**Background**

Farm-equipment dealers want a small crop-spraying drone for smallholders and contractors whose fields are too wet, steep or small for a tractor. It is a folding four-rotor battery aircraft with a removable liquid tank. Dealers sell it and repair it. Operators carry it in a pickup, often alone. It is a middle-priced product: cost matters, but less than a lost day of spraying.

**Goals**

- Carry 14 kg of liquid.
- Empty a full tank at 2 L/min on one battery pack, with a fifth of the charge left.
- Spray up to 4 L/min over a swath of at least 4 m, with a drop size that can be changed in flight.
- Total thrust at least 1.5 times the full take-off weight.
- Fold by hand, without tools, and stay folded while carried.
- Tank out for filling and rinsing without tools or spilling.
- A damaged propeller blade replaced in the field with hexagon keys.
- Lights that show the pilot where each arm is.

**Constraints**

- 600 aircraft a year.
- At most 16 kg without liquid and battery.
- Folded, within 950 x 750 x 650 mm.
- It must stand unaided on a 10 degree slope at every stage of folding, with or without its battery.
- Operators already own the packs: 12 cells, 44.4 V, 16 Ah, 5 kg, 150 x 92 x 230 mm, standing upright.
- Landings of 3 g at full weight.
- Pesticide, fertiliser, dust, sun and daily hosing down.
- The maker is a small aircraft and equipment builder with its own assembly, machining and welding. Regional suppliers offer plastics moulding, thermoforming, printing, castings, forgings, extrusions, sheet and tube work, composites, rubber, finishing and electronics.

# The design

**What it has to lift**

Liquid is 14 kg and the pack 5 kg. I allow 14 kg for the aircraft, so everything is sized at 33 kg, or 324 N. Each rotor hovers at 81 N. I set full thrust at 150 N per rotor, and that is the load case for the arms and the body.

**Propellers big enough for one pack**

Hovering at 81 N on an 838 mm propeller takes 634 W in theory (T^1.5/√(2ρA)) and about 880 W at the shaft. That is 2.9 N m at 2,900 rpm, or 24 A after losses. Four rotors, nozzles, pump and electronics draw 103 A.

A full tank lasts 7 minutes at 2 L/min: 103 x 7/60 = 12 Ah, which leaves 25% even at full weight throughout. A 762 mm propeller needs a tenth more rotor current and leaves 18% on the same basis, below the fifth asked for.

The rotor axes stand 1,029 mm apart across and 934 mm fore and aft, so the closest tips pass 96 mm apart in plan.

**Where the layout was decided**

| Choice | Taken | Rejected, and why |
|---|---|---|
| Folding | Arms swing along the sides, front under rear | Folding down: rotor arm and lamp reach 538 mm, but the higher roots are 412 mm above ground |
| Arms on one side | Stacked, axes 62 mm apart at the roots | Side by side: over 40 mm more width on each side, and a longer lever on one pair |
| What carries the arms | Welded aluminium ring round the tank | The moulded body: filled nylon is about ten times less stiff and creeps under steady hover load |
| Spray | Two spinning discs | Pressure nozzles: drop size changes with flow, and the swath needs a boom |

The open arms stand 42 degrees off the cross axis. A fold of 132 degrees lays them parallel to the body. The rear hinge pins lean 4 degrees, so those arms are highest at 90 degrees of fold, and past that their weight helps to keep them folded.

**A ring round the tank**

Two side beams, two cross beams and four outriggers make the ring. A cross beam sees 150 N x 427 mm = 64 N m. At its vent hole the 15 x 30 x 2 section reaches about 60 MPa, a quarter of aged 6061's yield, before the hole's local stress peak. The welds see nearly as much in softer metal; their fatigue life has to be worked out. The tank's shoulder rests on the side beams. The nylon frames carry only legs, covers and equipment.

**A hand-tightened joint in a lifting arm**

A shoulder screw 24 mm beside the tube's axis is the hinge. When the arm is open, a ribbed union nut on a 42 x 3 thread draws the tube's coned flange onto the root.

Full thrust puts 150 N x 446 mm = 67 N m on that face, a couple of about 1.7 kN across the 39.4 mm flange. A hand gives about 5 N m, which makes only some 0.65 kN of preload at a friction of 0.15. Thread and cone take the couple at under 40 MPa on a quarter of their faces, but the face will open slightly at one edge, even in hover. So the nut needs a lever or other hand clamp that preloads the face enough to stay shut; it has still to be sized, then tested for stiffness and wear. Such a nut can also work loose in flight and let the arm fold, so a spring catch on the root must hold it by its ribs until a thumb lifts it. The ribs are only 0.8 mm deep, so how deep they must be, and the catch's tooth and spring, have still to be worked out. The clamp, this catch and the changes that the last table calls for, such as the new front of the skids, aren't in the model that follows, and all must be there before release.

The 35 x 31 carbon tube sees about 45 MPa at its pin holes, before their local stress peak. The plug bonded inside shares that load.

Folded, each tube snaps into a spring clip that lets go at 70 N. The clip is 128 mm from the hinge and the motor 480 mm, so that holds a little over 18 N at the motor.

**Rotor drives without gears**

A direct outrunner rated at 3 N m, 7 N m peak, meets the 2.9 N m of hover with only 3% to spare by estimate, though the need falls as the tank empties. The windings' heat in hover has to be worked out, and the stator lengthened if it is too much. Two 6901 bearings carry the shaft; at an assumed 300 N they last about 5,000 hours ((2.89/0.3)^3 million turns at 2,900 rpm).

A blade of about 68 g, with its centre 185 mm out, pulls 0.068 x 0.185 x 408² = 2.1 kN at 3,900 rpm. Each blade sits between a hub and a bridge plate, so its bolt is held at both ends.

**Liquid: from tank to disc**

One 5 L/min diaphragm pump feeds both nozzles through a flow meter and a tee. A 3 mm jet wets each disc; at 2 L/min for each nozzle that is 4.7 m/s. The discs hang under the rear rotors, 969 mm apart, and their speed sets the drop size. A check valve at each nozzle stops dripping. The nozzle stalks fold 113 degrees up along the arms.

**Materials and processes at 600 a year**

| Pieces | Material | Process, and what it asks |
|---|---|---|
| Beams, clip stubs and bars | 6061-T6 | Sawn and welded; drilled after welding, then aged |
| Outriggers | 6061-T6 | Milled pockets, open to one side |
| Front and rear frame, leg sockets, stalks, shrouds | PA6-GF30 | Injection moulded; draft and thin ribs |
| Canopy, rear deck | ASA | Injection moulded; stands sun |
| Tank | HDPE | Rotational moulding; even 3 mm wall, neck thread milled |
| Hinge root, plug, collar | 6061-T6 | Turned or milled, hard anodised |
| Hinge link | 7075-T6 | Milled |
| Arm tubes | Woven carbon | Bought, cut and drilled |
| Motor mount and clamp | A380 | Die cast; 2,400 of each repay the tool |
| Stator carrier, bell cap | 6061-T6 | Turned, then milled |
| Rotor shaft | Stainless 420 | Turned, hardened, ground |
| Hub, bridge, nozzle bracket | 6061-T6 | Milled |
| Blades | PA6-GF30 | Moulded solid at the eye, then drilled |
| Battery tray | 5052-H32 | Laser cut and bent |
| Skids | 6061-T6 tube | Bent, aged, powder coated |

Motor windings and magnets, controllers, pump, couplings, clips, latches and electronic units are bought.

**Leads that survive folding**

The pack feeds a distribution board in the nose through a 16 mm² pair inside the left beam. Flat out the aircraft draws 247 A for seconds; the socket takes 300 A for 30 s. Sleeved leads run through the hinges and tubes, tied close to each pin. Folding draws 30 mm from a loop in the body. The rotor branches have no fuses, since a blown one would bring the aircraft down.

The board sits behind a wall in the front frame, sealed by slit grommets and a gasket under the canopy.

**Building and repairing it**

The ring is welded, drilled, aged and anodised. Frames and tray are bolted on, then hinge roots, skids, arms, drives and nozzles. Pump and electronics follow, then covers and tank. Propellers go on last, after the directions of rotation are checked.

Each blade turns on one M5 bolt; undoing both bolts lifts the bridge plate and frees the blades. Before an arm comes off at its hinge pin, its power lead is unplugged at the rotor's controller and drawn back, because the plug in the nose is too wide for the hinge.

**Check against the brief**

| Target | Verdict |
|---|---|
| 14 kg of liquid | Not shown: the tank holds about 14.5 L to the brim by estimate, so it is filled almost full; work out the volume, and deepen the sump if it falls short |
| One tank per pack, a fifth left | Met by calculation: 25% left |
| The operators' packs | Drawn to fit: 93 mm between the tray's lips for 92, and 156 mm between the bay's walls for 150; the lips must move apart if packs vary or swell by over 1 mm |
| Thrust 1.5 times weight | The rotors are sized for 600/324 = 1.85; 1.5 takes 183 A, and the buyer has yet to say whether the packs give it |
| 4 L/min | Not shown: the pump is rated at 5, but its flow against the check valves' 0.5 bar, meter and hoses must be calculated |
| 4 m swath, adjustable drops | Disc speed is adjustable; swath to be tested |
| 16 kg empty | Open until weighed: 12.4 kg is specified and 14 kg allowed |
| Folded size | Met: about 820 x 630 x 575 mm, for 950 x 750 x 650 |
| Folds without tools | Open: collars, blades, stalks and clips move by hand, but the hand clamp that the arm joints need has still to be designed |
| Stays folded when carried | To be tested; for rough roads I would lash the arms, so a strap across each pair of arm ends must come with the aircraft; it isn't in the model yet |
| Stands on 10 degrees | Missed in one case. Without the pack, both rear arms forward and the front ones open leave about 2 degrees. Folding one side at a time gives about 14, or 11 while the second rear arm points straight out. Feet further forward would cure it, so the skids' front bends and feet must move; how far has to be worked out, and the skids get heavier. Until then only a folding rule keeps it upright |
| 3 g landing | Not shown: stresses from 147 N on the battery tray and 971 N on legs and frames are still to be found, then tested |
| Tank out without tools or spilling | No tools: two hand latches, a self-closing coupling and the level switch's plug. Spilling is unsolved: the outlet hangs 40 mm under the tank, which needs feet or a stand to be set down |
| Blade changed with hexagon keys | Met: the blade bolts have a nylon locking patch, which holds at once, where thread locker would have to cure before flight. Two new bolts come with each spare blade |
| Lights on the arms | Met: one at each arm's end |
| Chemicals, dust, sun and hosing | To be tested, above all the clear lamp domes and the nose seal; polycarbonate cracks in some sprays, so the domes need another clear plastic |
| Middle price | Not costed |

The weak spots are the hand preload of the arm joints, the thin torque margin in full hover, and standing without the pack.

design.py (build123d, millimetres) builds the pieces and their assembly, and ends with product, the parts list, where each made piece names the folder of its shop programs. Its other words: bodies: what moves as one, the first standing still; joins: how the copies of a body hold; joints: a tree, each at 0 in the pose drawn; stops: copies that meet at the end of a range; cables: drawn only; order: each copy with the way it comes from, and how far; show: about six seconds of the product at work; slings: cloth or cord fast to two bodies; bends: pressed aside as the other moves; limbs: a latch, tab or flap that bends as part of its piece; carries: the load of its use; yearly: how many are made in a year; spec: the ratings, loads, sizes and flows of such a product; drives: what moves each axis; tools: tool points with their payload; balances: it walks, flies, swims or balances. Part 1 of 4:

FILE: design.py
"""Folding four-rotor crop sprayer with a drop-in tank and two spinning-disc nozzles. Nose toward +y; battery out."""
import functools
import math

from build123d import *


# ---------------------------------------------------------------- axes
REAR_Z, FRONT_Z = 412, 350  # arm axes: the front arms fold under the rear ones
ROOT_X, ROOT_Y, ARM_ANGLE, ARM_L = 158, 146, 42, 480  # the arm's axis beside its pin, and from there to the rotor
PIN_OFF, FOLD = 24, 132
ROOT_ROLL, ROOT_LIFT = 4, 2  # the rear pins lean: those arms rise as they fold, and past the top their weight keeps them shut
ROTOR_POSE = (58, 120, 116, 70)  # rear right, rear left, front right, front left
PIVOT_R, BLADE_L = 32, 387  # 33 inch propeller
BLADE_LEAD, BLADE_LAG = 153, 143.5  # how far a blade swings before it meets its fellow or the hub
NOZZLE_X, NOZZLE_YAW, NOZZLE_FOLD = -65, 9, 113  # stalk pivot, from the rotor axis
DRAFT = 1

# ---------------------------------------------------------------- frames and covers
WALL, FLOOR, RIB_T, COVER_T = 2.5, 3, 2, 2.2
FRAME_DROP, FRAME_H = 19, 53
REAR_BASE, FRONT_BASE = REAR_Z - FRAME_DROP - ROOT_LIFT, FRONT_Z - FRAME_DROP
REAR_RIM, FRONT_RIM = REAR_BASE + FRAME_H, FRONT_BASE + FRAME_H
GAP_Y = 117  # the frames' faces toward the tank
EAR_BACK, EAR_FACE, EAR_HALF = -56, -16, 28  # along and across the arm
BAY_X, BAY_Y, TAIL_Y = 78, -214, -292
BOLT_RIB = (-198.5, 14)  # y and height: it ties the floor at the last beam bolts to the walls
LEG_RIB, LEG_RIB_H = ((BAY_X - 10, BAY_Y - 1.5), (150, -228)), 24  # carries the bay's back wall on over each rear leg, between its bosses
BEAM_X, BEAM_W, BEAM_H, BEAM_T, BEAM_L = 98, 20, 30, 2, 396
BEAM_BOLTS, BEAM_SLOT = (165, 189), (128, 158, 16)
CROSS_Y, CROSS_W, CROSS_VENT = 108, 15, 3  # two cross beams close the welded ring that carries arms and tank
OUTRIGGER_END, OUTRIGGER_SIDES, OUTRIGGER_RIM, OUTRIGGER_FLOOR, OUTRIGGER_R, OUTRIGGER_LIP = -21, (22, -24), 2.5, 11, 4.5, 11  # along and across the arm
OUTRIGGER_BRIDGE, OUTRIGGER_SCREW, OUTRIGGER_DRAIN, DRAIN_D = 6, (-33, 0), (116, 107.5), 3  # the front ones' wall bridges the beam's slot
SLEEVE, LINER_T = (5.3, 8, BEAM_H - BEAM_T), 1  # keeps a bolt from crushing the beam
STUB_W, STUB_T, CLIP_BAR = 15, 1.5, (4, 20, 10)  # a welded stub and bar on each side carry the clips for the folded arms; the bar's thickness, width and end
ARM_CLIP_T, ARM_CLIP_W, ARM_CLIP_FOOT, ARM_CLIP_BASE, ARM_CLIP_MOUTH, ARM_CLIP_GRIP = 1, 20, 22, 14, 28, 0.2  # 70 N to pull out, which is 18 N at the motor
LATCH_X, LATCH_Z, LATCH_L, LATCH_W, LATCH_D, LATCH_NOSE, LATCH_THROW, LATCH_SCREWS = 89, 350, 44, 16, 8, 79.5, 8, (114, 127)  # a spring bolt under each side beam keeps the tank in
FOAM_PAD, FOAM_PAD_R, BAY_PAD_Z = (100, 24, 3), 3, 428  # squeezed by a third round the tank's waist; two more steady the pack
BEAM_Z = REAR_BASE - BEAM_H / 2
BEAM_TOP, BEAM_LOW, BEAM_OUT = BEAM_Z + BEAM_H / 2, BEAM_Z - BEAM_H / 2, BEAM_X + BEAM_W / 2
DECK_LEVELS = [(0, 0), (11, -0.6), (17, -9)]  # height over the rim, inset
DECK_TOP = REAR_RIM + DECK_LEVELS[-1][0]
DECK_SCREWS = [(65, -268), (-65, -268), (98, -220)]
CANOPY_SCREWS, CANOPY_SEAT = [(55, 335), (-55, 335)], 356
WELL_D, WELL_FLOOR, POST_D = 7, 2.5, 9
FRONT_RIM_LINE = [(222, FRONT_RIM), (256, 366), (336, 354)]  # y, z; it stands 4 above the canopy's edge, which sheds water over it
CANOPY_RIM_LINE = [(215, FRONT_RIM), (256, 362), (336, 350), (362, 320)]
CANOPY_ROOF = [  # y, then x and z of the middle panel's edge, the ridge, the cheek, the shoulder and the eave
    (80, (38, 455), (60, 459), (96, 434), (126, 406), (185, 396)),
    (130, (38, 458), (61, 463), (98, 436), (128, 406), (185, 397)),
    (180, (37, 455), (62, 461), (98, 433), (128, 404), (185, 392)),
    (230, (35, 442), (57, 444), (92, 420), (122, 397), (185, 376)),
    (280, (33, 421), (51, 419), (84, 399), (112, 378), (185, 345)),
    (330, (31, 391), (46, 388), (74, 375), (100, 363), (185, 325)),
    (380, (29, 350), (42, 347), (66, 339), (90, 330), (185, 295))]
ROOF_T = 2.8  # measured upright
SOCKET_AT, SOCKET_L, SOCKET_W, SOCKET_PITCH, SOCKET_SEAT = (-108, -208), 36, 19, 50, 450
FLAP_LID, FLAP_WALL, FLAP_STRAP, FLAP_TONGUE, FLAP_T = (40, 23, 5), 2.2, (8, 8), (12, 3), 1.6  # the lid is stretched 0.4 over the socket
FLAP_BEND = FLAP_LID[2] - FLAP_T / 2
FLAP_X = SOCKET_AT[0] + FLAP_STRAP[1] + FLAP_LID[1] / 2 - FLAP_BEND + FLAP_T / 2
TAIL_LAMP_Z, TAIL_LAMP_NECK = 438, 12
TRAY_T, TRAY_R, TRAY_Z, TRAY_Y, TRAY_L, TRAY_X, TRAY_LIP = 1.5, 1.5, 287, -159, 78, 85, 108
TRAY_SLOTS = [(x, y) for x in (-58, -22, 22, 58) for y in (-19, 19)]
TRAY_SLOT, TRAY_SIDE_SLOT, TRAY_SIDE_SLOTS, TRAY_SIDE_Z = (28, 17), (44, 13), (-25, 0, 25), 37
TRAY_ENDS, TRAY_END_W, TRAY_END_H = (-52.5, 40.5), 130, 8  # lips before and behind the foot of a 5 kg pack, 150 x 92 x 230
STRAP_W, STRAP_T, STRAP_HOLE, STRAP_AT, STRAP_FOLDS = 25, 1.4, 4.5, (-12.5, 346), (372, 440)  # two halves close over the pack; they lie folded against the bay's walls while it is out

DRY_HALF, DRY_R, DRY_TOP = [(84, 158), (84, 280), (44, 322)], 8, 372  # a wall on the frame, a gasket and a rib in the canopy seal the electronics in
DRY_WALL, DRY_RIB, DRY_GASKET, DRY_SQUEEZE = 2.2, 1.4, (5, 3), 1
GLAND, GLAND_LIP, GLAND_Z, GLAND_X, GLAND_Y = 14, 1.6, 365, (14, 50), (213, 231, 253)  # slit grommets slide into the wall with their leads
BOARD_Y, BOARD_Z, BOARD_SIZE, BOARD_T = 224, 357, (152, 84), 2.4
BOARD_HOLES = [(s * x, y) for s in (-1, 1) for x, y in ((36, -37), (16, 19))]
STANDOFF_H, PLATE_T, PLATE_R, PLATE_HALF = 25, 1.5, 6, [(42, 181), (42, 228), (58, 240), (58, 284), (20, 305)]
PLATE_Z = BOARD_Z + BOARD_T + STANDOFF_H
ARM_PLUGS = [(34, GLAND_Y[2] - BOARD_Y, 0), (-34, GLAND_Y[2] - BOARD_Y, 180), (GLAND_X[0], -18, -90), (-GLAND_X[0], -18, -90)]  # on the board: x, y, the way the lead leaves
AUX_PLUGS = [(66, -33), (-66, -33), (66, -20), (66, -2)]  # right and left nozzle, pump, power module
MAIN_PADS, LEAD_BORE = [(-38, y - BOARD_Y) for y in GLAND_Y[:2]], 6.5  # plus, minus
TERMINAL_H, LUG_T, LUG_BARREL, LUG_D, SENSOR_X = 9, 2, (8, 24), 9, -70
XT90_PINS = [(0, 5.5, 4.6), (0, -5.5, 4.6)]
SIGNAL_HEADER = (0, 37)
CONTROLLER_AT, POWER_MODULE_AT, RECEIVER_AT, ANTENNA_AT = (0, 215), (41, 262), (-41, 262), (0, 280)
LEAD_HOLES, LEAD_HOLE_D = [(50, 290), (-50, 290)], 16  # the plugs pass
FLOOR_BORES = [[(3.2, 0, 4), (-3.2, 0, 2.5)], [(3.5, 0, 2.5), (-1.8, 3, 2.5), (-1.8, -3, 2.5)]]  # pump; camera, flow meter and level switch
WHIPS, WHIP_L, WHIP_THREAD = [(68, 258), (-68, 258)], 200, (6.35, 0.706)  # SMA, 1/4-36
COMPASS_DOWN, COMPASS_L, COMPASS_HOLE = 150, 40, 10  # inside the front right leg, far from the heavy currents
PUMP_Y, PUMP_HOLES = 228, [(x, y) for x in (-12, 44) for y in (-32, 32)]
PORT_X, PORT_Z, METER_Y, METER_HOLES, TEE_Y = -42, 307, 148, [(-16, 0), (16, 0)], 110
CAMERA_Y, CAMERA_HOLES = 332, [(-32, -22), (32, -22)]

# ---------------------------------------------------------------- tank and cap
TANK_T, TANK_R, SUMP_R, TANK_BLEND, MOUTH_D = 3, 14, 11, 3, 74
TANK_TOP = [(405, 108, 88, 24), (418, 131, 101, 32), (458, 132, 102, 33), (513, 66, 103, 18)]  # z, half width, half length, corner: inside the edge radius
TANK_WAIST = [(283, 72, 85.5, 17), (290, 75, 87.5, 18), (420, 75, 87.5, 18)]
TANK_SUMP = [(142, 69, 83, 16), (300, 71, 84, 17)]
SUMP_BAND, SHOULDER_BAND = [(156, 72.5, 20, 4), (300, 74, 22, 4)], [(424, 134, 21, 4), (459, 135, 22, 4), (498, 88, 21, 4)]  # raised bands up both sides
LATCH_GROOVE = [(78, LATCH_Z - LATCH_D / 2 - 0.3, 2), (95, LATCH_Z - LATCH_D / 2 - 0.3, 0), (95, 371, 0), (78, 356, 2)]  # x, z
TANK_FLOOR = TANK_SUMP[0][0] - SUMP_R
NECK_AT, NECK_LEAN, NECK_D, NECK_H, NECK_BASE_D, NECK_PITCH = (75, 0, 560), 9, 92, 26, 97, 6
NECK_ROOT, NECK_CREST, CAP_CREST, CAP_ROOT, THREAD_Z = 43.4, 45.9, 43.9, 46.3, -17  # radii: the threads overlap by 2; the neck's crest is milled to size, and the cap's thread is turned
THREAD_FLANK, BEAD_W, CAP_GROOVE_W, CAP_RELIEF, CAP_RELIEF_D = 20, 1.2, 2, (-7, 0), 92.8
OUTLET_AT, LEVEL_AT, TANK_HOLE_D, OUTLET_DROP = (0, 50), (-40, 40), 20, 30
PORT_D, PORT_PITCH, PORT_H, PORT_FLANGE = 16, 1.5, 12, (32, 3)  # M16 x 1.5 bosses, spin-welded to the floor
GASKET_T, CAP_T, CAP_D, CAP_SKIRT, CAP_BAND, CAP_FACETS, VENT_D = 3, 2.5, 108, 22.5, 12, 24, 10
GASKET = (MOUTH_D + 1, 2 * CAP_CREST + 0.2)
CAP_ROOF = GASKET_T - 1  # a hand squeezes the foam gasket by a third
CAP_TOP = CAP_ROOF + CAP_T
TETHER_T, TETHER_W, TETHER_REACH, TETHER_RING, TETHER_EYE = 1, 14, 68, (91, 103), (10.4, 24)  # the ring springs over the neck's thread

# ---------------------------------------------------------------- skids
SKID_D, SKID_T, SKID_R, SKID_X, SKID_Z, SKID_LEAN, LEG_RAKE = 20, 1.5, 45, 165, 15, 9, 17
SKID_RUN = [(302, 92), (236, 15), (156, 15), (50, 102), (-104, 102), (-196, 15), (-338, 15)]  # y and z of the bends, nose first
FEET_Y, FOOT_L, FOOT_D, FOOT_BORE, FOOT_RIBS = (194, -246), 42, 30, 0.97 * SKID_D, 4
SLEEVE_D, SLEEVE_L, LEG_STOP, LEG_PIN, LEG_PIN_D = 26, 52, 8, 36, 4  # along the leg from the frame
FLANGE_D, FLANGE_T, FLANGE_R = 48, 4, 18.5
LEG_TILT = math.degrees(math.atan(math.hypot(math.tan(math.radians(SKID_LEAN)), math.tan(math.radians(LEG_RAKE)))))
LEG_SWING = math.degrees(math.atan2(math.tan(math.radians(LEG_RAKE)), math.tan(math.radians(SKID_LEAN))))

# ---------------------------------------------------------------- arm hinge: x along the arm, y to the side it folds to
TUBE_D, TUBE_BORE = 35, 31
ROOT_H, ROOT_HALF, ROOT_BACK, ROOT_NECK, ROOT_END = 30, 21, -50, 10, 34
ROOT_OUTLINE = [(ROOT_NECK, -ROOT_HALF, 0), (ROOT_NECK, 32, 9), (-8, 32, 7.5), (-8, ROOT_HALF, 3.2), (ROOT_BACK, ROOT_HALF, 3), (ROOT_BACK, -2, 3), (-32.3, -ROOT_HALF, 3)]
ROOT_BOLTS, ROOT_SCREW = [(-43, 13), (-27, 14.5), (-27, -14.5)], (-27, 0)
ROOT_DOWELS, ROOT_DOWEL_L, ROOT_DOWEL_IN = [(-35, 15.5), (-26.5, -7)], 16, 6  # they aim the arm
ROOT_PAD, SEAT_CLEAR = [(-21.5, -20), (-21.5, 20), (-43, 20), (-50, 13), (-50, -2), (-33, -20)], 0.3  # a rear root is bolted to metal, through a window in the frame
LOCK_D, LOCK_PITCH, LOCK_FROM = 42, 3, 22  # the collar is a union nut: it screws onto the root's coarse thread and draws the plug's flange against the root
LOCK_DEPTH, LOCK_CLEAR, LOCK_GROOVE_W, LOCK_RELIEF = 1.1, 0.2, 1.1, (15, 18)  # the threads' overlap, their room at the crests, and the grooves' floor
PLUG_FLANGE_D, PLUG_CONE = 39.4, 41  # the flange passes the collar's thread, and a 45 degree cone behind it centres the arm
ROOT_BORE, ROOT_BORE_END, ROOT_CHAMBER, ROOT_MOUTH, WAY_D, WAY_X = 16, -30, (24, -16), 28, 14, -29  # way for the lead
SLOT_W, SLOT_BACK, SLOT_FLOOR, SLOT_R, PIN_D = 16, -13.7, 4, 4.2, 8
LINK_T, LINK_EYE, HEEL_L, HEEL_W = 15.8, 7.5, 15.5, 6
LINK_BAR = [(-3.6, 17.5, 0), (25, 2, 6), (88, 2, 2), (88, 9.6, 2), (31, 9.6, 6), (5, 30, 0)]
TIE_AT, TIE_SLANT, TIE_W, TIE_T, TIE_SPAN = (8, 11.2), -28.5, 4.8, 1.2, 13.7  # a tie holds the lead to the link, close to the pin and clear of the faces that shut
LINK_PINS, DOWEL_D, LINK_PIN_L, PRESS = [(65, 5.8), (82, 5.8)], 4, 32, 0.03  # dowels are pressed into holes reamed so much under their size
PIN_HOLE = DOWEL_D - PRESS
LOCK_RING, LOCK_RING_GROOVE = (35, 1.5), (56, 58, 37.5)  # an O-ring rubs on the tube and keeps the wet out; its drag alone can't be trusted to keep the collar from shaking loose, which needs the catch still to be drawn
TUBE_START, PLUG_END, PLUG_BORE = 47, 92, 25
COLLAR_D, COLLAR_START, COLLAR_END, COLLAR_TRAVEL, COLLAR_BORE, COLLAR_GROOVE = 50, 18, 62, 18, 35.8, (36, 38, 48)
FLUTES, FLUTE_D, FLUTE_R, FLUTE_START = 18, 8, 28.2, 23
SEAL_T, CLIP_X = 4, 215

# ---------------------------------------------------------------- rotor drive: origin on the tube's axis under the rotor
MOUNT_IN, MOUNT_OUT, MOUNT_HALF, MOUNT_SPLIT, TUBE_STOP = -52, 34, 26.5, 0.4, -6
TRAY_FLOOR, MOUNT_TOP, MOUNT_D, BOX_END = 24, 38, 85, -78
CAST_T, CAST_DRAFT = 2, 1.5
KEY_X, KEY_L = -28, 10  # a dowel in the tube's wall keeps the rotor upright
CONTROLLER_Z = TRAY_FLOOR + CAST_T
CLAMP_SCREWS, CLAMP_BOSS, CLAMP_BOSS_H = [(x, y) for x in (-42, -14) for y in (-21.4, 21.4)], 8, 10  # all four over the tube
CARRIER_SCREWS, LID_SCREWS = [(x, y) for x in (-18, 18) for y in (-32, 32)], [(-73, -21.5), (-73, 21.5)]
RISER_X, PAD = 13, (-38, 24, 15, -31)  # lead slot; the clamp's pad: from, to, half width, underside
LID_T, LID_GROOVES, LID_GROOVE, LID_SEAT = 10, (-9.6, -3.2, 3.2, 9.6), (3, 6), 4
BEZEL_NECK = TUBE_D - 0.1  # bedded in sealant, so that the clamp bears on the tube alone
BEZEL_IN, BEZEL_OUT, BEZEL_D, BEZEL_SEAT, DOME_D, DOME_H = 22, 40, 45, 36.5, 39, 22
LAMP_SCREW_AT, BEZEL_GROOVE = (28, 6.5), (4, 32.2)  # a screw from each side stands in the bezel's groove
CARRIER_D, CARRIER_T, STATOR_Z, STATOR_H, STATOR_D, STATOR_BORE, SLOTS = 86, 6, 51, 20, 81, 32, 36
BEARING, COLUMN_TOP = (12, 24, 6), 73  # 6901
PHASE_HOLES = [(33 * math.cos(math.radians(a)), 33 * math.sin(math.radians(a))) for a in (164, 180, 196)]
PHASE_BUSH, PHASE_PIN = 7, (4, 9)  # the phases plug into the controller as the motor is set down
PRELOAD_H, CARRIER_POCKET = 1, (21, 40, 3.5, 9)  # wave washer under the upper bearing; the pockets' radii and depth, and the spokes between them
BELL_D, BELL_LOW, BELL_SEAM, BELL_TOP, YOKE_BORE, MAGNETS = 88, 45.5, 77, 86, 85, 42
VENTS, VENT_CUTTER, VENT_R, VENT_Z, VENT_H = 10, 32, 55.5, 79, 3.5
HUB_D, HUB_BASE, HUB_H, HUB_BAR, HUB_SEAT_D, HUB_SCREW_R, SHAFT_HEAD = 42, 4, 10, 13, 22, 15.5, 16
WASHER_T, SPRING_GAP, BLADE_ROOT_D, BLADE_ROOT_T, BUSH_D, BLADE_BORE = 1.6, 0.7, 30, 8, 8, 8.2
BLADE_SPRING = (8.2, 16)  # a disc spring, 0.9 high when free, that presses with 110 N; drawn as its envelope
BLADE_BOSS, BLADE_EYE_T = (15, 16), 5.4  # the boss stands out alike on both faces of the eye
BRIDGE_W, BRIDGE_T = 15, 5
BLADE_Z = BELL_TOP + HUB_H + SPRING_GAP + WASHER_T + BLADE_ROOT_T / 2
BRIDGE_Z = BLADE_Z + BLADE_ROOT_T / 2 + WASHER_T
BLADE = [  # from the pivot: span, leading edge, trailing edge, thickness, pitch
    (8.5, 11.5, -11.5, 5, 0), (22, 12.5, -14, 5.8, 5), (36, 13, -19, 5.7, 13), (56, 14.5, -26, 5, 18), (84, 18, -37, 4.3, 18),
    (118, 21, -44, 4.1, 16), (154, 21.5, -40, 3.8, 14), (192, 21, -33, 3.5, 12.5), (230, 20, -27, 3.1, 11), (268, 19, -23.5, 2.8, 10),
    (305, 17, -21, 2.4, 9), (337, 15, -18, 2.1, 8), (365, 12, -14, 1.8, 7.5), (BLADE_L, 8, -9, 1.5, 7)]
BLADE_EDGE, CAMBER = 0.9, 0.04  # edges blunt enough to fill
BLADE_TONGUE = [(6, 24, 5), (16, 21, 5.5), (28, 13, 5.7), (46, 3, 3)]  # span, width, thickness: the solid eye runs out into the blade

# ---------------------------------------------------------------- nozzle: origin at the stalk's pivot, x outward
BRACKET_W, BRACKET_D, BRACKET_FACE, BRACKET_EAR, BRACKET_SLIT, BRACKET_BOLT = 24, 43, 27.5, (31, 7), 1.5, 25.5
STALK_W, STALK_HUB, STALK_RIM = 16, 28, 3.6
STOP_R, STOP_D, STOP_L, FRICTION_T = 9, 5, 18, 2
STOP_PINS = [(0, STOP_R), (0, -STOP_R)]
STALK_WASHER, STALK_SPRING = (6.6, 22, 2), (6.2, 12.5, 0.7, 0.8)  # the disc spring is 1.0 high when free, and presses with 600 N
STALK_OUTLINE = [(-8, -6, 2), (-9, -42, 60), (9, -105, 120), (16, -154, 2), (48, -154, 2), (38, -104, 200), (9, -40, 60), (8, -6, 2)]
HEAD_Z, HEAD_T, HEAD_D, HEAD_BACK, HEAD_FLAT, HEAD_HALF, DISC_X = -156, 14, 42, -37, 20, 15, 50
STALK_FOOT, STALK_SCREWS = (15, 45, 4), [(x, y) for x in (22, 37) for y in (-11, 11)]
STALK_FLANGE, STALK_TIE_Z = (12, -26, -22, 11), -33  # half length, from, to, half width
CASE_D, CASE_H, CASE_BORE, TIE_R, FINS, FIN_PITCH = 40, 30, 24, 15.2, 6, 4
SHROUD_Z = HEAD_Z - HEAD_T - CASE_H
SHROUD_D, SHROUD_H, SHROUD_NECK, SHROUD_T, FEED_R, FEED_D, FEED_SEAT = 86, 23, 47, 2.4, 29, 8, -4
JET_D, JET_SLOPE, NOZZLE_LEAD, NOZZLE_LEAD_HOLE = 3, 45, (8, 9.5), 11  # the lead's plug passes its holes
DISC_D, DISC_TEETH, DISC_HUB, DISC_Z = 64, 32, -19, -28  # the toothed rim throws its drops clear under the shroud's edge
ELBOW_REACH, ELBOW_SOCKET = FEED_R - HEAD_FLAT, (8, 17)
LEAD_D, THIN_LEAD_D, HOSE_D, SUCTION_D = 7.5, 3.5, 8, 12


# ================================================================ shapes that several pieces use
def tan(angle):
    return math.tan(math.radians(angle))


def polar(r, angle):
    return r * math.cos(math.radians(angle)), r * math.sin(math.radians(angle))


def both_sides(half):
    return half + [(-p[0], *p[1:]) for p in reversed(half)]


def rectangle(x0, x1, y0, y1):
    return [(x0, y0), (x1, y0), (x1, y1), (x0, y1)]


def outline(points, z=0, grow=0, r=0):
    """A closed wire through corners (x, y) or (x, y, radius), moved outward by grow."""
    if sum(a[0] * b[1] - a[1] * b[0] for a, b in zip(points, points[1:] + points[:1])) < 0:
        points = points[::-1]
    corners = []
    for a, b, c in zip(points[-1:] + points[:-1], points, points[1:] + points[:1]):
        u, v = Vector(b[0] - a[0], b[1] - a[1]).normalized(), Vector(c[0] - b[0], c[1] - b[1]).normalized()
        turn = math.atan2(u.cross(v).Z, u.dot(v))
        tip = Vector(b[0], b[1], z) + Vector(u.Y + v.Y, -u.X - v.X) * (grow / (1 + u.dot(v)))
        radius = b[2] if len(b) > 2 else r
        radius = radius and max(radius + grow * math.copysign(1, turn), 0.8)
        run = radius * abs(math.tan(turn / 2))
        corners.append((tip - u * run, tip + (v - u).normalized() * (radius / math.cos(turn / 2) - radius), tip + v * run) if radius else (tip,))
    edges = []
    for here, there in zip(corners, corners[1:] + corners[:1]):
        edges += [Edge.make_three_point_arc(*here)] if len(here) == 3 else []
        edges.append(Edge.make_line(here[-1], there[0]))
    return Wire(edges)


def stepped(points, levels, r=0):
    """A solid through an outline at levels (z, grow)."""
    return Solid.make_loft([outline(points, z, grow, r) for z, grow in levels], ruled=True)


def drafted(points, wide, narrow, grow=0, r=0, draft=DRAFT):
    """A prism that has its outline at height wide and tapers toward height narrow."""
    return stepped(points, sorted([(wide, grow), (narrow, grow - abs(wide - narrow) * tan(draft))]), r)


def cone(at, d, small, large, draft=DRAFT):
    """An upright boss or core pin: d across at height small, widening toward height large."""
    return Solid.make_cone(d / 2, d / 2 + abs(large - small) * tan(draft), abs(large - small), Plane((*at, small), z_dir=(0, 0, large - small)))


def rod(start, way, d, length):
    return Solid.make_cylinder(d / 2, length, Plane(start, z_dir=way))


def pin(at, d, z0, z1):
    return rod((*at, z0), (0, 0, z1 - z0), d, abs(z1 - z0))


def block(x0, x1, y0, y1, z0, z1):
    return Solid.make_box(x1 - x0, y1 - y0, z1 - z0, Plane((x0, y0, z0)))


def rib(a, b, foot, top, t=RIB_T, draft=0.6):
    n = Vector(b[1] - a[1], a[0] - b[0]).normalized() * (t / 2)
    return drafted([(p[0] + s * n.X, p[1] + s * n.Y) for p, s in ((a, 1), (b, 1), (b, -1), (a, -1))], foot, top, draft=draft)


def section(profile, axis="Z"):
    """The half section of a round piece, from (radius, place along the axis) with an optional corner radius."""
    face = Face(outline(list(profile)))
    return Plane.XZ * face if axis == "Z" else Plane((0, 0, 0), x_dir=(0, 1, 0), z_dir=(0, 0, -1)) * face


def spun(profile, axis="Z"):
    return Solid.revolve(section(profile, axis), 360, Axis.Z if axis == "Z" else Axis.X)


def under(line, lift=0):
    """All that lies below a rim that runs along y through (y, z)."""
    points = [(-50, line[0][1]), *line, (450, line[-1][1])]
    face = Face(outline([(y, z + lift) for y, z in points] + [(450, 200), (-50, 200)]))
    return Solid.extrude(Plane.YZ.offset(-300) * face, (600, 0, 0))


def cut(*solids):
    add(list(solids), mode=Mode.SUBTRACT)


def tube_profile(bore, d, z0, z1, edge=0.3):
    return [(bore / 2, z0), (d / 2 - edge, z0), (d / 2, z0 + edge), (d / 2, z1 - edge), (d / 2 - edge, z1), (bore / 2, z1)]


# ================================================================ where the arms and legs stand
CORNERS = [(1, -1), (-1, -1), (1, 1), (-1, 1)]
CORNER_NAMES = ["rear right", "rear left", "front right", "front left"]
HAND = [-sx * sy for sx, sy in CORNERS]  # +1: the arm folds anticlockwise and its rotor turns clockwise
ARMS = [Pos(sx * ROOT_X, sy * ROOT_Y, FRONT_Z if sy > 0 else REAR_Z) * Rot(0, 0, sy * (90 - sx * (90 - ARM_ANGLE))) for sx, sy in CORNERS]
ROLLS = [ROOT_ROLL * (sy < 0) for sx, sy in CORNERS]
SEATS = [arm * Rot(hand * roll, 0, 0) for arm, hand, roll in zip(ARMS, HAND, ROLLS)]  # z runs up the hinge pin
HINGES = [seat * Rot(90 - 90 * hand, 0, 0) for seat, hand in zip(SEATS, HAND)]
MOTORS = [arm * Pos(ARM_L, 0, 0) for arm in ARMS]
ROTORS = [Pos(motor.position) * Rot(0, 0, angle) for motor, angle in zip(MOTORS, ROTOR_POSE)]
PIVOTS = [rotor * Rot(0, 0, a) * Pos(PIVOT_R, 0, 0) for rotor in ROTORS for a in (0, 180)]
BRACKETS = [arm * Rot(90 - 90 * hand, 0, 0) * Pos(ARM_L + NOZZLE_X, 0, 0) for arm, hand in zip(ARMS[:2], HAND)]
BRACKET_SEAT = Pos(0, -BRACKET_FACE, 0) * Rot(0, 0, NOZZLE_YAW) * Rot(90, 0, 0)  # z points out of the face that the stalk turns on
STALKS = [bracket * BRACKET_SEAT * Pos(0, 0, FRICTION_T + STALK_W / 2) * Rot(-90 * hand, 0, 0) for bracket, hand in zip(BRACKETS, HAND)]
SHROUDS = [stalk * Pos(DISC_X, 0, SHROUD_Z) for stalk in STALKS]
NECK = Pos(*NECK_AT) * Rot(0, NECK_LEAN, 0)
FLIP = Rot(180, 0, 0)


def point(place, x=0, y=0, z=0):
    return tuple(round(v, 3) for v in (place * Pos(x, y, z)).position)


def way(place, x=0, y=0, z=0):
    return tuple(round(v, 5) for v in ((place * Pos(x, y, z)).position - place.position).normalized())


def on_seat(i, x, y, z=0):
    """A place on hinge root i, with z up its pin."""
    return SEATS[i] * Pos(x, HAND[i] * y, z)


def over_seat(i, z):
    """All that lies over a plane square to hinge pin i."""
    return SEATS[i] * block(-90, 30, -60, 60, z, 120)


def ear(x, y):
    """A point beside the front right hinge, in plan."""
    return point(HINGES[2], x, y)[:2]


def leg_top(sx, sy):
    z, (y0, z0) = (FRONT_BASE, SKID_RUN[0]) if sy > 0 else (REAR_BASE, SKID_RUN[-1])
    return Pos(sx * (SKID_X - (z - SKID_Z) * tan(SKID_LEAN)), y0 - sy * (z - z0) * tan(LEG_RAKE), z) * Rot(0, 0, sy * (90 - sx * (90 - LEG_SWING)))


LEGS = [leg_top(*corner) for corner in CORNERS]  # on the frame's underside; the leg leans toward +x
LEG_AXIS = Rot(0, 180 - LEG_TILT, 0)  # z runs down the leg
LEG_SCREWS = [polar(FLANGE_R, a) for a in (95, 180, 265)]
LEG_PINS = [Pos(*point(leg * LEG_AXIS, z=LEG_PIN)) * Rot(0, sx * (90 - SKID_LEAN), 0) for leg, (sx, sy) in zip(LEGS, CORNERS)]  # square to the skid's plane
SKIDS = [Pos(sx * SKID_X, 0, SKID_Z) * Rot(0, -sx * SKID_LEAN, 0) for sx in (1, -1)]
EAR = [(ear(EAR_BACK, 0)[0] + (ear(EAR_BACK, 0)[1] - GAP_Y) * tan(ARM_ANGLE), GAP_Y), ear(EAR_BACK, EAR_HALF), ear(EAR_FACE, EAR_HALF), ear(EAR_FACE, -EAR_HALF)]
FRONT_PLAN = both_sides(EAR + [(138, 215), (136, 254), (86, 328), (48, 358)])
REAR_PLAN = both_sides([(BAY_X - 10, BAY_Y), (BAY_X, BAY_Y + 10), (BAY_X, -GAP_Y)] + [(x, -y) for x, y in EAR] + [(132, -244), (84, TAIL_Y)])
CANOPY_PLAN = both_sides(EAR[:2] + [(168, 117), (168, 150), (152, 215), (143, 258), (94, 336), (52, 370)])
PLAN_R = 5
CROSS_IN, (OUTRIGGER_NEAR, OUTRIGGER_FAR) = CROSS_Y - CROSS_W / 2, [ear(OUTRIGGER_END, y) for y in OUTRIGGER_SIDES]
OUTRIGGER = [(BEAM_OUT, CROSS_IN), (OUTRIGGER_NEAR[0] - (OUTRIGGER_NEAR[1] - CROSS_IN) / tan(ARM_ANGLE), CROSS_IN), OUTRIGGER_NEAR, OUTRIGGER_FAR, (BEAM_OUT, OUTRIGGER_FAR[1])]
OUTRIGGERS = [[(sx * x, sy * y) for x, y in OUTRIGGER] for sx, sy in CORNERS]
ROOT_TOP = FRONT_Z + ROOT_H / 2  # the front roots hang under their outriggers, and the rear ones stand on theirs
POCKET_Z = [ROOT_TOP + OUTRIGGER_FLOOR if sy > 0 else REAR_Z - ROOT_H / 2 - OUTRIGGER_FLOOR for sx, sy in CORNERS]
FOLDED = [hinge * Pos(0, PIN_OFF) * Rot(0, 0, FOLD) * Pos(0, -PIN_OFF) for hinge in HINGES]
STOW_SLOPE = [math.degrees(math.atan(way(arm, 1)[2] / way(arm, 1)[1])) for arm in FOLDED]
STOW_X, STOW_Z = round(FOLDED[2].position.X), [round(arm.position.Z - arm.position.Y * tan(slope), 1) for arm, slope in zip(FOLDED, STOW_SLOPE)]  # where the folded tubes pass amidships
SIDES = [Rot(0, 0, 0), Rot(0, 0, 180)]
DRY_PLAN = both_sides(DRY_HALF)
# Right and left; y points into the compartment. Side walls: lamp and compass leads or the main pair, then the rear arm. Rear wall: front arm, nozzle.
GLANDS = [[Pos(sx * DRY_HALF[0][0], y, GLAND_Z) * Rot(0, 0, 90 * sx) for y in GLAND_Y] + [Pos(sx * x, DRY_HALF[0][1], GLAND_Z) for x in GLAND_X] for sx in (1, -1)]


# ================================================================ frames
RIM_OVER = [(FRONT_RIM - FRONT_Z if sy > 0 else REAR_RIM - REAR_Z) for sx, sy in CORNERS]
NOTCH_HALF = [ROOT_HALF + 1.1 + ROOT_H / 2 * tan(roll) for roll in ROLLS]


def root_notch(i):
    """The gap in an ear's wall that the hinge root stands in."""
    floor = -ROOT_H / 2 - SEAT_CLEAR if ROLLS[i] else FLOOR - FRAME_DROP
    return (ARMS[i] * drafted(rectangle(EAR_FACE - 8, EAR_FACE + 8, -NOTCH_HALF[i], NOTCH_HALF[i]), RIM_OVER[i] + 1, -FRAME_DROP)) & over_seat(i, floor)


def outrigger_recess(i, deeper=0):
    """The rear frame is recessed for an outrigger's leaning top, so that the root's seat is of even thickness."""
    plan = [(CORNERS[i][0] * x, -y) for x, y in rectangle(BEAM_OUT, ROOT_X + 12, EAR[1][1] - 5, OUTRIGGER_FAR[1])]
    return drafted(plan, REAR_BASE - 3, REAR_Z, 0.8 + deeper / 4) - over_seat(i, deeper - FRAME_DROP)


def root_pad(i, z, grow=0):
    """The outline of the pad that rear root i stands on, at z along its pin."""
    return SEATS[i] * Face(outline([(x, HAND[i] * y) for x, y in ROOT_PAD], z, grow))


def dry_wall(foot, top, t, draft):
    """Runs round the electronics; t thick at its free edge."""
    half = t / 2 + abs(top - foot) * tan(draft)
    return drafted(DRY_PLAN, foot, top, half, DRY_R, draft) - drafted(DRY_PLAN, top, foot, -t / 2, DRY_R, draft)


def gland_outline(grow=0):
    """The notch for a grommet, seen through the wall."""
    half, top = GLAND / 2 + grow, DRY_TOP - GLAND_Z
    return Plane.XZ * Face(outline(both_sides([(half - 0.3, -half, 4), (half, top, 0)])))


def ring_notch(i, wide, narrow):
    """Where a side beam and its outrigger pass a wall; the inner side leaves room for a weld."""
    sx, inner = CORNERS[i][0], BEAM_X - BEAM_W / 2 - 2
    plan = [(inner, CROSS_IN), *OUTRIGGER[1:3], (BEAM_OUT, GAP_Y + 8), (inner, GAP_Y + 8)]
    return drafted([(sx * x, y) for x, y in plan], wide, narrow, 0.9)


FRONT_NOTCH, CANOPY_NOTCH = (FRONT_RIM + 1, BEAM_LOW), (FRONT_RIM - 1, BEAM_TOP + 0.4)


def lamp_notch():
    half = TAIL_LAMP_NECK / 2
    face = Face(outline([(-half, TAIL_LAMP_Z - half, half - 0.3), (half, TAIL_LAMP_Z - half, half - 0.3), (half + 0.3, REAR_RIM + 1, 0), (-half - 0.3, REAR_RIM + 1, 0)]))
    return Solid.extrude(Plane.XZ.offset(-TAIL_Y - 6) * face, (0, -12, 0))


def tub(plan, base, inset=0, floor=0):
    return drafted(plan, base + FRAME_H, base + floor, -inset, PLAN_R)


# Tall posts, cored from below: place, diameter, top, diameter and length of the insert's hole
FRONT_POSTS = ([((sx * BEAM_X, y), 13, BEAM_LOW, 6, 11) for sx in (1, -1) for y in BEAM_BOLTS]
               + [(at, POST_D, CANOPY_SEAT, 4, 8) for at in CANOPY_SCREWS])
REAR_POSTS = [(at, POST_D, REAR_RIM, 4, 8) for at in DECK_SCREWS]
LEG_BOSS_H, TAPPING_BOSS = 11, (8, 15, 3.1)
UNDERSLUNG = ([(x, PUMP_Y + y) for x, y in PUMP_HOLES] + [(PORT_X + x, METER_Y + y) for x, y in METER_HOLES] + [(x, CAMERA_Y + y) for x, y in CAMERA_HOLES])


def frame_features(base, corners, posts):
    """What both frames have: notches for two hinge roots, bosses for two leg sockets, and the cored posts."""
    add([cone(point(LEGS[i], *at)[:2], 10, base + LEG_BOSS_H, base + 1) for i in corners for at in LEG_SCREWS])
    add([cone(at, d, top, base + 1, 0.6) for at, d, top, hole, depth in posts])
    cut(*[root_notch(i) for i in corners])
    cut(*[pin(point(LEGS[i], *at)[:2], 5, base - 1, base + LEG_BOSS_H + 1) for i in corners for at in LEG_SCREWS])
    cut(*[cone(at, hole + 0.6, top - depth, base - 1, 0.6) for at, d, top, hole, depth in posts])
    cut(*[pin(at, hole, top - depth - 1, top + 1) for at, d, top, hole, depth in posts])


def make_front_frame():
    floor = FRONT_BASE + FLOOR
    with BuildPart() as frame:
        add([rib((-150, y), (150, y), floor - 1, floor + 7) for y in (218, 272)])  # ribs
        add(rib((12, GAP_Y - 2), (12, 370), floor - 1, floor + 7))
        add([rib((sx * DRY_HALF[0][0], y), (sx * 150, y), floor - 1, floor + 24) for sx in (1, -1) for y in BEAM_BOLTS])
        add(tub(FRONT_PLAN, FRONT_BASE, WALL / 2, 1), mode=Mode.INTERSECT)
        add(tub(FRONT_PLAN, FRONT_BASE) - tub(FRONT_PLAN, FRONT_BASE + 0.5, WALL, FLOOR - 0.5))
        add(under(FRONT_RIM_LINE), mode=Mode.INTERSECT)
        add(dry_wall(floor - 1, DRY_TOP, DRY_WALL, 0.55))
        cut(*[gland * Solid.extrude(Pos(0, -3) * gland_outline(), (0, 6, 0)) for gland in GLANDS[0] + GLANDS[1]])
        add([cone((x, BOARD_Y + y), 8, BOARD_Z, floor - 1) for x, y in BOARD_HOLES])
        add([cone(at, TAPPING_BOSS[0], FRONT_BASE + TAPPING_BOSS[1], floor - 1) for at in UNDERSLUNG])
        frame_features(FRONT_BASE, (2, 3), FRONT_POSTS)
        cut(*[pin(point(on_seat(i, *at))[:2], 11, FRONT_BASE - 1, FRONT_BASE + 10) for i in (2, 3) for at in ROOT_BOLTS])  # the bolts' heads pass, and the tub drains here
        cut(*[ring_notch(i, *FRONT_NOTCH) for i in (2, 3)])
        cut(*[Pos(x, BOARD_Y + y) * spun([(0, floor), (1.6, floor), (2, BOARD_Z - 7), (2, BOARD_Z), (0, BOARD_Z)]) for x, y in BOARD_HOLES])
        cut(*[cone(at, TAPPING_BOSS[2], FRONT_BASE + TAPPING_BOSS[1] - FLOOR, FRONT_BASE - 1, 0.6) for at in UNDERSLUNG])  # blind, so that the floor is tight
        for d, places in ((LEAD_HOLE_D, LEAD_HOLES), (6.5, WHIPS), (COMPASS_HOLE, [point(LEGS[2])[:2]])):
            cut(*[pin(at, d, FRONT_BASE - 1, floor + 1) for at in places])
    return frame.part


def make_rear_frame():
    floor = REAR_BASE + FLOOR
    with BuildPart() as frame:
        add([rib((x, BAY_Y), (x, TAIL_Y), floor - 1, floor + 26) for x in (-50, -20, 20, 50)])  # ribs
        add([rib((-150, y), (150, y), floor - 1, floor + h) for y, h in ((-177, 10), BOLT_RIB, (-252, 24))])
        add([rib(*[(sx * x, y) for x, y in LEG_RIB], floor - 1, floor + LEG_RIB_H) for sx in (1, -1)])
        for x, y, z in (point(LEGS[0], *LEG_SCREWS[0]), point(LEGS[1], *LEG_SCREWS[2])):  # ties the outer leg boss to the wall
            add(rib((x, y), (1.2 * x, y), floor - 1, REAR_BASE + LEG_BOSS_H, 4))
        add(tub(REAR_PLAN, REAR_BASE, WALL / 2, 1), mode=Mode.INTERSECT)
        add(tub(REAR_PLAN, REAR_BASE) - tub(REAR_PLAN, REAR_BASE + 0.5, WALL, FLOOR - 0.5))
        seat = rectangle(ROOT_BACK - 3.5, EAR_FACE - 2, -ROOT_HALF - 4.5, ROOT_HALF + 4.5)
        add([ARMS[i] * drafted(seat, REAR_BASE + 2 - REAR_Z, 0) - over_seat(i, -ROOT_H / 2 - SEAT_CLEAR) for i in (0, 1)])
        frame_features(REAR_BASE, (0, 1), REAR_POSTS)
        cut(*[Solid.extrude(root_pad(i, -ROOT_H / 2, 0.8), (0, 0, -6)) for i in (0, 1)])
        cut(lamp_notch(), outrigger_recess(0), outrigger_recess(1))
        cut(*[pin((sx * BEAM_X, -y), 5.5, REAR_BASE - 1, floor + 1) for sx in (1, -1) for y in BEAM_BOLTS])
        with BuildSketch(Plane.XY.offset(REAR_BASE)):  # leads drop into the beams
            with Locations([(sx * BEAM_X, BEAM_SLOTS[1][1]) for sx in (1, -1)]):
                RectangleRounded(*[size - 2 * LINER_T for size in BEAM_SLOT_SIZE])
        extrude(amount=FLOOR, mode=Mode.SUBTRACT)
    return frame.part


BEAM_SLOTS, BEAM_SLOT_SIZE = [(0, s * (BEAM_SLOT[0] + BEAM_SLOT[1]) / 2) for s in (1, -1)], (BEAM_SLOT[2], BEAM_SLOT[1] - BEAM_SLOT[0], 7.5)


def make_side_beam():
    with BuildPart() as beam:
        with BuildSketch(Plane.XZ):
            Rectangle(BEAM_W, BEAM_H)
            Rectangle(BEAM_W - 2 * BEAM_T, BEAM_H - 2 * BEAM_T, mode=Mode.SUBTRACT)
        extrude(amount=BEAM_L / 2, both=True)
        with Locations([(0, s * y) for s in (1, -1) for y in BEAM_BOLTS]):
            Hole(5.5 / 2)
        cut(*[pin((0, s * y), SLEEVE[1] + 0.2, 0, BEAM_H) for s in (1, -1) for y in BEAM_BOLTS])
        with BuildSketch():
            with Locations(BEAM_SLOTS):
                RectangleRounded(*BEAM_SLOT_SIZE)
        extrude(amount=BEAM_H, mode=Mode.SUBTRACT)
    return beam.part


CROSS_L = 2 * BEAM_X - BEAM_W


def make_cross_beam():
    with BuildPart() as beam:
        with BuildSketch(Plane.YZ):
            Rectangle(CROSS_W, BEAM_H)
            Rectangle(CROSS_W - 2 * BEAM_T, BEAM_H - 2 * BEAM_T, mode=Mode.SUBTRACT)
        extrude(amount=CROSS_L / 2, both=True)
        cut(pin((0, 0), CROSS_VENT, 0, -BEAM_H))
    return beam.part


CLIP_BAR_X = STOW_X - ARM_CLIP_FOOT - CLIP_BAR[0]
CLIP_BAR_Z, STUB_Z = (STOW_Z[2] - CLIP_BAR[2], STOW_Z[0] + CLIP_BAR[2]), BEAM_LOW + STUB_W / 2


def make_clip_stub():
    with BuildPart() as stub:
        with BuildSketch(Plane.YZ.offset(BEAM_OUT)):
            Rectangle(STUB_W, STUB_W)
            Rectangle(STUB_W - 2 * STUB_T, STUB_W - 2 * STUB_T, mode=Mode.SUBTRACT)
        extrude(amount=CLIP_BAR_X - BEAM_OUT)
        with Locations([(x, 0) for x in LATCH_SCREWS]):
            Hole(4.5 / 2)
    return stub.part


def make_clip_bar():
    thick, width, end = CLIP_BAR
    with BuildPart() as bar:
        add(block(0, thick, -width / 2, width / 2, *CLIP_BAR_Z))
        cut(*[rod((0, 0, z), (1, 0, 0), 4, thick) for z in STOW_Z[::2]])
    return bar.part


def outrigger_pocket(i):
    (sx, sy), inner = CORNERS[i], BEAM_OUT + (OUTRIGGER_BRIDGE - OUTRIGGER_RIM) * (i > 1)
    return outline([(sx * max(x, inner), sy * y) for x, y in OUTRIGGER], POCKET_Z[i], -OUTRIGGER_RIM, OUTRIGGER_R + OUTRIGGER_RIM)


def make_rear_outrigger(i):
    """Right or left. Its top leans with the hinge pin, and its pocket opens downward."""
    with BuildPart() as outrigger:
        extrude(Face(outline(OUTRIGGERS[i], BEAM_LOW)), amount=REAR_Z - BEAM_LOW)
        cut(over_seat(i, -FRAME_DROP))
        extrude(root_pad(i, -FRAME_DROP), amount=FRAME_DROP - ROOT_H / 2, dir=way(SEATS[i], z=1))
        extrude(Face(outrigger_pocket(i)), amount=-BEAM_H, mode=Mode.SUBTRACT)
        cut(*[on_seat(i, *at, -ROOT_H / 2) * pin((0, 0), d, 1, -OUTRIGGER_FLOOR - 3) for d, places in ((5, ROOT_BOLTS), (PIN_HOLE, ROOT_DOWELS)) for at in places])
    return outrigger.part


def make_front_outrigger(i):
    """Right or left. Its lip reaches down to the beam's lower wall, and its pocket opens upward and drains outside the frame."""
    sx = CORNERS[i][0]
    with BuildPart() as outrigger:
        extrude(Face(outline(OUTRIGGERS[i], ROOT_TOP)), amount=BEAM_TOP - ROOT_TOP)
        extrude(Face(outline(rectangle(sx * BEAM_OUT, sx * (BEAM_OUT + OUTRIGGER_LIP), CROSS_IN, OUTRIGGER_FAR[1]), BEAM_LOW)), amount=ROOT_TOP - BEAM_LOW)
        extrude(Face(outrigger_pocket(i)), amount=BEAM_H, mode=Mode.SUBTRACT)
        cut(*[pin(point(on_seat(i, *at))[:2], d, ROOT_TOP, POCKET_Z[i]) for d, places in ((5, ROOT_BOLTS), (PIN_HOLE, ROOT_DOWELS), (3, [OUTRIGGER_SCREW])) for at in places])
        cut(pin((sx * OUTRIGGER_DRAIN[0], OUTRIGGER_DRAIN[1]), DRAIN_D, BEAM_LOW, POCKET_Z[i]))
    return outrigger.part


TRAY_H = BEAM_LOW - TRAY_Z

def make_battery_tray():
    r, t = TRAY_R, TRAY_T
    half = [(TRAY_X + t, 0, r + t), (TRAY_X + t, TRAY_H - t, r), (TRAY_LIP, TRAY_H - t, 0), (TRAY_LIP, TRAY_H, 0), (TRAY_X, TRAY_H, r + t), (TRAY_X, t, r)]
    with BuildPart() as tray:
        extrude(Plane.XZ * Face(outline(both_sides(half))), amount=TRAY_L / 2, both=True)
        (back, front), high = TRAY_ENDS, TRAY_END_H
        ends = [(back - t, high, 0), (back - t, 0, r + t), (front + t, 0, r + t), (front + t, high, 0), (front, high, 0), (front, t, r), (back, t, r), (back, high, 0)]
        extrude(Plane.YZ * Face(outline(ends)), amount=TRAY_END_W / 2, both=True)
        cut(*[rod((s * TRAY_X, STRAP_AT[0], STRAP_AT[1] - TRAY_Z), (s, 0, 0), STRAP_HOLE, t) for s in (1, -1)])
        with BuildSketch():
            with Locations(TRAY_SLOTS):
                SlotOverall(*TRAY_SLOT)
        extrude(amount=t, mode=Mode.SUBTRACT)
        with BuildSketch(Plane.YZ):
            with Locations([(y, TRAY_SIDE_Z) for y in TRAY_SIDE_SLOTS]):
                SlotOverall(*TRAY_SIDE_SLOT, rotation=90)
        extrude(amount=TRAY_LIP, both=True, mode=Mode.SUBTRACT)
        with Locations([(sx * BEAM_X, -y - TRAY_Y, TRAY_H) for sx in (1, -1) for y in BEAM_BOLTS]):
            Hole(3)
    return tray.part


def make_foam_pad():
    with BuildPart() as pad:
        with BuildSketch():
            RectangleRounded(*FOAM_PAD[:2], FOAM_PAD_R)
        extrude(amount=FOAM_PAD[2])
    return pad.part


def make_dry_gasket():
    width, thick = DRY_GASKET
    with BuildPart() as gasket:
        extrude(Face(outline(DRY_PLAN, 0, width / 2, DRY_R), [outline(DRY_PLAN, 0, -width / 2, DRY_R)]), amount=thick)
    return gasket.part


def seal_outline(i):
    """A splash guard, bonded into the notch over a root: y runs down from the frame's rim."""
    depths = [RIM_OVER[i] - ROOT_H / 2 / math.cos(math.radians(ROLLS[i])) - s * NOTCH_HALF[i] * tan(ROLLS[i]) for s in (1, -1)]
    return Face(outline([(-NOTCH_HALF[i], 0), (NOTCH_HALF[i], 0), *[(s * (NOTCH_HALF[i] - depth * tan(DRAFT)), depth) for s, depth in zip((1, -1), depths)]]))


def make_root_seal():
    with BuildPart() as seal:
        extrude(seal_outline(2), amount=SEAL_T)
    return seal.part


def make_rear_root_seal():
    with BuildPart() as seal:
        extrude(seal_outline(0), amount=SEAL_T)
    return seal.part


# ================================================================ covers
DECK_WELLS = [(point(on_seat(i, *ROOT_SCREW, (ROOT_H + WELL_FLOOR) / 2))[:2], REAR_Z + ROOT_H / 2) for i in (0, 1)] + [(at, REAR_RIM) for at in DECK_SCREWS]
CANOPY_WELLS = [(point(on_seat(i, *OUTRIGGER_SCREW))[:2], POCKET_Z[i]) for i in (2, 3)] + [(at, CANOPY_SEAT) for at in CANOPY_SCREWS]


def screw_wells(wells, inside):
    """Bosses that hang from a cover's skin down to their seats, with the screw's head sunk in each."""
    add([cone(at, WELL_D + 4, seat, seat + 70) & inside for at, seat in wells])
    cut(*[cone(at, WELL_D, seat + WELL_FLOOR, seat + 70) for at, seat in wells])
    cut(*[pin(at, 3.4, seat - 1, seat + WELL_FLOOR + 1) for at, seat in wells])


@functools.cache
def canopy_body(depth=0.0):
    """The canopy's outer shape, or what lies that share of the wall inside it."""
    rows = [Wire.make_polygon([(x, y, z - depth * ROOF_T) for x, z in both_sides([*half, (half[-1][0], 270)])]) for y, *half in CANOPY_ROOF]
    sides = drafted(CANOPY_PLAN, 300 - 5 * depth, 480, (FRONT_RIM - 300) * tan(DRAFT) - depth * COVER_T, 9)
    return (Solid.make_loft(rows) & sides).solids()[0]


def make_canopy():
    with BuildPart() as canopy:
        add(canopy_body())
        cut(canopy_body(1))
        cut(under(CANOPY_RIM_LINE))
        cut(*[ring_notch(i, *CANOPY_NOTCH) for i in (2, 3)])
        screw_wells(CANOPY_WELLS, canopy_body(0.5))
        add(dry_wall(470, DRY_TOP + DRY_GASKET[1] - DRY_SQUEEZE, DRY_RIB, 0.52) & canopy_body(0.5))  # presses on the gasket
    return canopy.part


def deck_body(depth=0.0):
    t = depth * COVER_T
    (z0, g0), (z1, g1), (z2, g2) = DECK_LEVELS
    plan = [(x, y, PLAN_R) for x, y in REAR_PLAN]
    low = [(REAR_RIM - 40 * depth, g0 - t + 2 * depth)] if depth else []
    return stepped(plan, low + [(REAR_RIM + z0, g0 - t), (REAR_RIM + z1 - t / 2, g1 - t), (REAR_RIM + z2 - t, g2 - t / 3)])


SOCKET_SCREWS = [(SOCKET_AT[0], SOCKET_AT[1] + s * SOCKET_PITCH / 2) for s in (1, -1)]


def make_rear_deck():
    with BuildPart() as deck:
        add(deck_body())
        cut(deck_body(1))
        screw_wells(DECK_WELLS[2:], deck_body(0.5))
        for i, (at, seat) in enumerate(DECK_WELLS[:2]):  # these two stand on the leaning roots
            add(cone(at, WELL_D + 4, seat - 1, DECK_TOP - 1) & over_seat(i, ROOT_H / 2))
            cut(cone(at, WELL_D, seat, DECK_TOP + 1) & over_seat(i, ROOT_H / 2 + WELL_FLOOR), pin(at, 3.6, seat - 1, seat + WELL_FLOOR + 1))
        add([cone(at, 6.5, SOCKET_SEAT, DECK_TOP - 1) for at in SOCKET_SCREWS])
        cut(*[pin(at, 2.3, SOCKET_SEAT - 1, DECK_TOP - COVER_T) for at in SOCKET_SCREWS])
        with BuildSketch(Plane.XY.offset(DECK_TOP)):
            with Locations(SOCKET_AT):
                RectangleRounded(SOCKET_W + 0.4, SOCKET_L + 0.4, 6.2)
            with Locations((FLAP_X, SOCKET_AT[1])):
                Rectangle(*FLAP_TONGUE[::-1], align=(Align.MAX, Align.CENTER))
        extrude(amount=-COVER_T, mode=Mode.SUBTRACT)
    return deck.part


def make_socket_flap():
    """Stands open: y is up, and the hollow side of the lid looks along +z toward the socket."""
    (length, width, depth), (strap_w, strap_h) = FLAP_LID, FLAP_STRAP
    lid = rectangle(-length / 2, length / 2, strap_h, strap_h + width)
    with BuildPart() as flap:
        add(drafted(lid, 0, depth, r=8))
        cut(drafted(lid, depth + 1, FLAP_T, -FLAP_WALL, 8))
        add(block(-strap_w / 2, strap_w / 2, 0, strap_h + 1, 0, FLAP_T))
        half, thick = FLAP_TONGUE[0] / 2, FLAP_TONGUE[1]
        tongue = [(half - 1, -COVER_T - 4), (half + 0.7, -COVER_T), (half, -COVER_T), (half, 0), (half + 2, 0), (half + 2, 3)]  # its barbs catch under the deck
        extrude(Face(outline(both_sides(tongue))), amount=thick)
    return flap.part


# ================================================================ tank
def faceted(rows, radius):
    """An eight-sided body through rows, with every edge rounded to radius."""
    core = Solid.make_loft([outline(both_sides([(x - c, -y), (x, c - y), (x, y - c), (x - c, y)]), z) for z, x, y, c in rows], ruled=True)
    return core.offset_3d(None, radius, kind=Kind.ARC)


def helix_turns(crest, foot, width, z, turns, pitch=NECK_PITCH, stock=0):
    """Turns of a trapezoidal ridge or groove, width wide at the crest; stock is left there for the mill."""
    tip, spread = width / 2 - stock * tan(THREAD_FLANK), width / 2 + abs(crest - foot) * tan(THREAD_FLANK)
    ridge = section([(crest + stock, z - tip), (crest + stock, z + tip), (foot, z + spread), (foot, z - spread)])
    turn = Solid.sweep(ridge, Wire([Edge.make_helix(pitch, pitch, crest, (0, 0, z))]), is_frenet=True)
    return [Pos(0, 0, k * pitch) * turn for k in range(turns)]


@functools.cache
def tank_body(wall=0, stock=0):
    """The tank's outside, or its inside if the wall is given."""
    r, base, step = NECK_ROOT - wall, NECK_BASE_D / 2 - wall, -NECK_H - wall / 2
    neck = NECK * spun([(0, -85), (base, -85), (base, step - 2.5), (r, step), (r, -wall, 2), (0, -wall)])
    body = faceted(TANK_TOP, TANK_R - wall)
    for lobe in (neck, faceted(TANK_WAIST, SUMP_R - wall)):
        joined = body.fuse(lobe).solids()[0]
        body = joined.fillet(TANK_BLEND + wall, new_edges(body, lobe, combined=joined))
    beads = [] if wall else [NECK * turn for turn in helix_turns(NECK_CREST, NECK_ROOT - 0.4, BEAD_W, THREAD_Z, 2, stock=stock)]
    for lobe in [faceted(TANK_SUMP, SUMP_R - wall), faceted(SUMP_BAND, SUMP_R - wall), faceted(SHOULDER_BAND, TANK_R - wall), *beads]:
        body = body.fuse(lobe).solids()[0]
    groove = Solid.extrude(Plane.XZ.offset(GAP_Y) * Face(outline(LATCH_GROOVE, grow=wall)), (0, 2 * GAP_Y, 0))
    return body.cut(*[side * groove for side in SIDES]).solids()[0]


def make_tank():
    with BuildPart() as tank:
        add(tank_body())
        cut(tank_body(TANK_T))
        cut(*[pin(at, TANK_HOLE_D, TANK_FLOOR - 1, TANK_FLOOR + TANK_T + 1) for at in (OUTLET_AT, LEVEL_AT)], NECK * pin((0, 0), MOUTH_D, -TANK_T - 1, 1))
    return tank.part


CAP_BORE = [(CAP_CREST - 0.1, CAP_ROOF), (CAP_CREST + 0.15, -CAP_SKIRT)]
CAP_GROOVE_Z = THREAD_Z - 2 * NECK_PITCH + (CAP_GROOVE_W - BEAD_W) / 2 + (CAP_ROOT - NECK_CREST) * tan(THREAD_FLANK) - 0.02  # its lower flank bears under the neck's thread


def cap_moulding():
    r = CAP_D / 2
    with BuildPart() as cap:
        revolve(section([(VENT_D / 2, CAP_ROOF), *CAP_BORE, (CAP_ROOT + 1.75, -CAP_SKIRT), (CAP_ROOT + 2, 1), (r - 3.4, 1), (r - 2.1, -0.8), (r - 1.9, -CAP_BAND),
                         (r, -CAP_BAND), (r - 0.3, 0.5), (r - 4, CAP_TOP, 2), (VENT_D / 2, CAP_TOP)]), Axis.Z)
        band = [polar(r + 0.9, a) for a in range(0, 360, 360 // CAP_FACETS)]
        add(drafted(band, -CAP_BAND, -0.5) - pin((0, 0), CAP_D - 3, -CAP_BAND, 0))
        add([Rot(0, 0, a) * drafted(rectangle(r - 17, r - 5, -1.6, 1.6), CAP_TOP - 1, CAP_TOP + 5, r=1, draft=3) for b in range(45, 360, 90) for a in (b - 7, b + 7)])
        for start in (20, 200):  # raised ring, open where the tether lies
            revolve(Rot(0, 0, start) * section([(30, CAP_TOP - 1), (33, CAP_TOP - 1), (32.6, CAP_TOP + 1.5), (30.4, CAP_TOP + 1.5)]), Axis.Z, 140)
    return cap.part


def make_filler_cap():
    with BuildPart() as cap:
        add(cap_moulding())
        cut(pin((0, 0), CAP_RELIEF_D, *CAP_RELIEF))
        for turn in helix_turns(CAP_ROOT, CAP_CREST - 0.5, CAP_GROOVE_W, CAP_GROOVE_Z, 4):
            cut(turn)
    return cap.part


def make_cap_gasket():
    with BuildPart() as gasket:
        with BuildSketch():
            Circle(GASKET[1] / 2)
            Circle(GASKET[0] / 2, mode=Mode.SUBTRACT)
        extrude(amount=GASKET_T)
    return gasket.part


TETHER_R = (CAP_TOP + NECK_H - TETHER_T) / 2  # inside of the loop
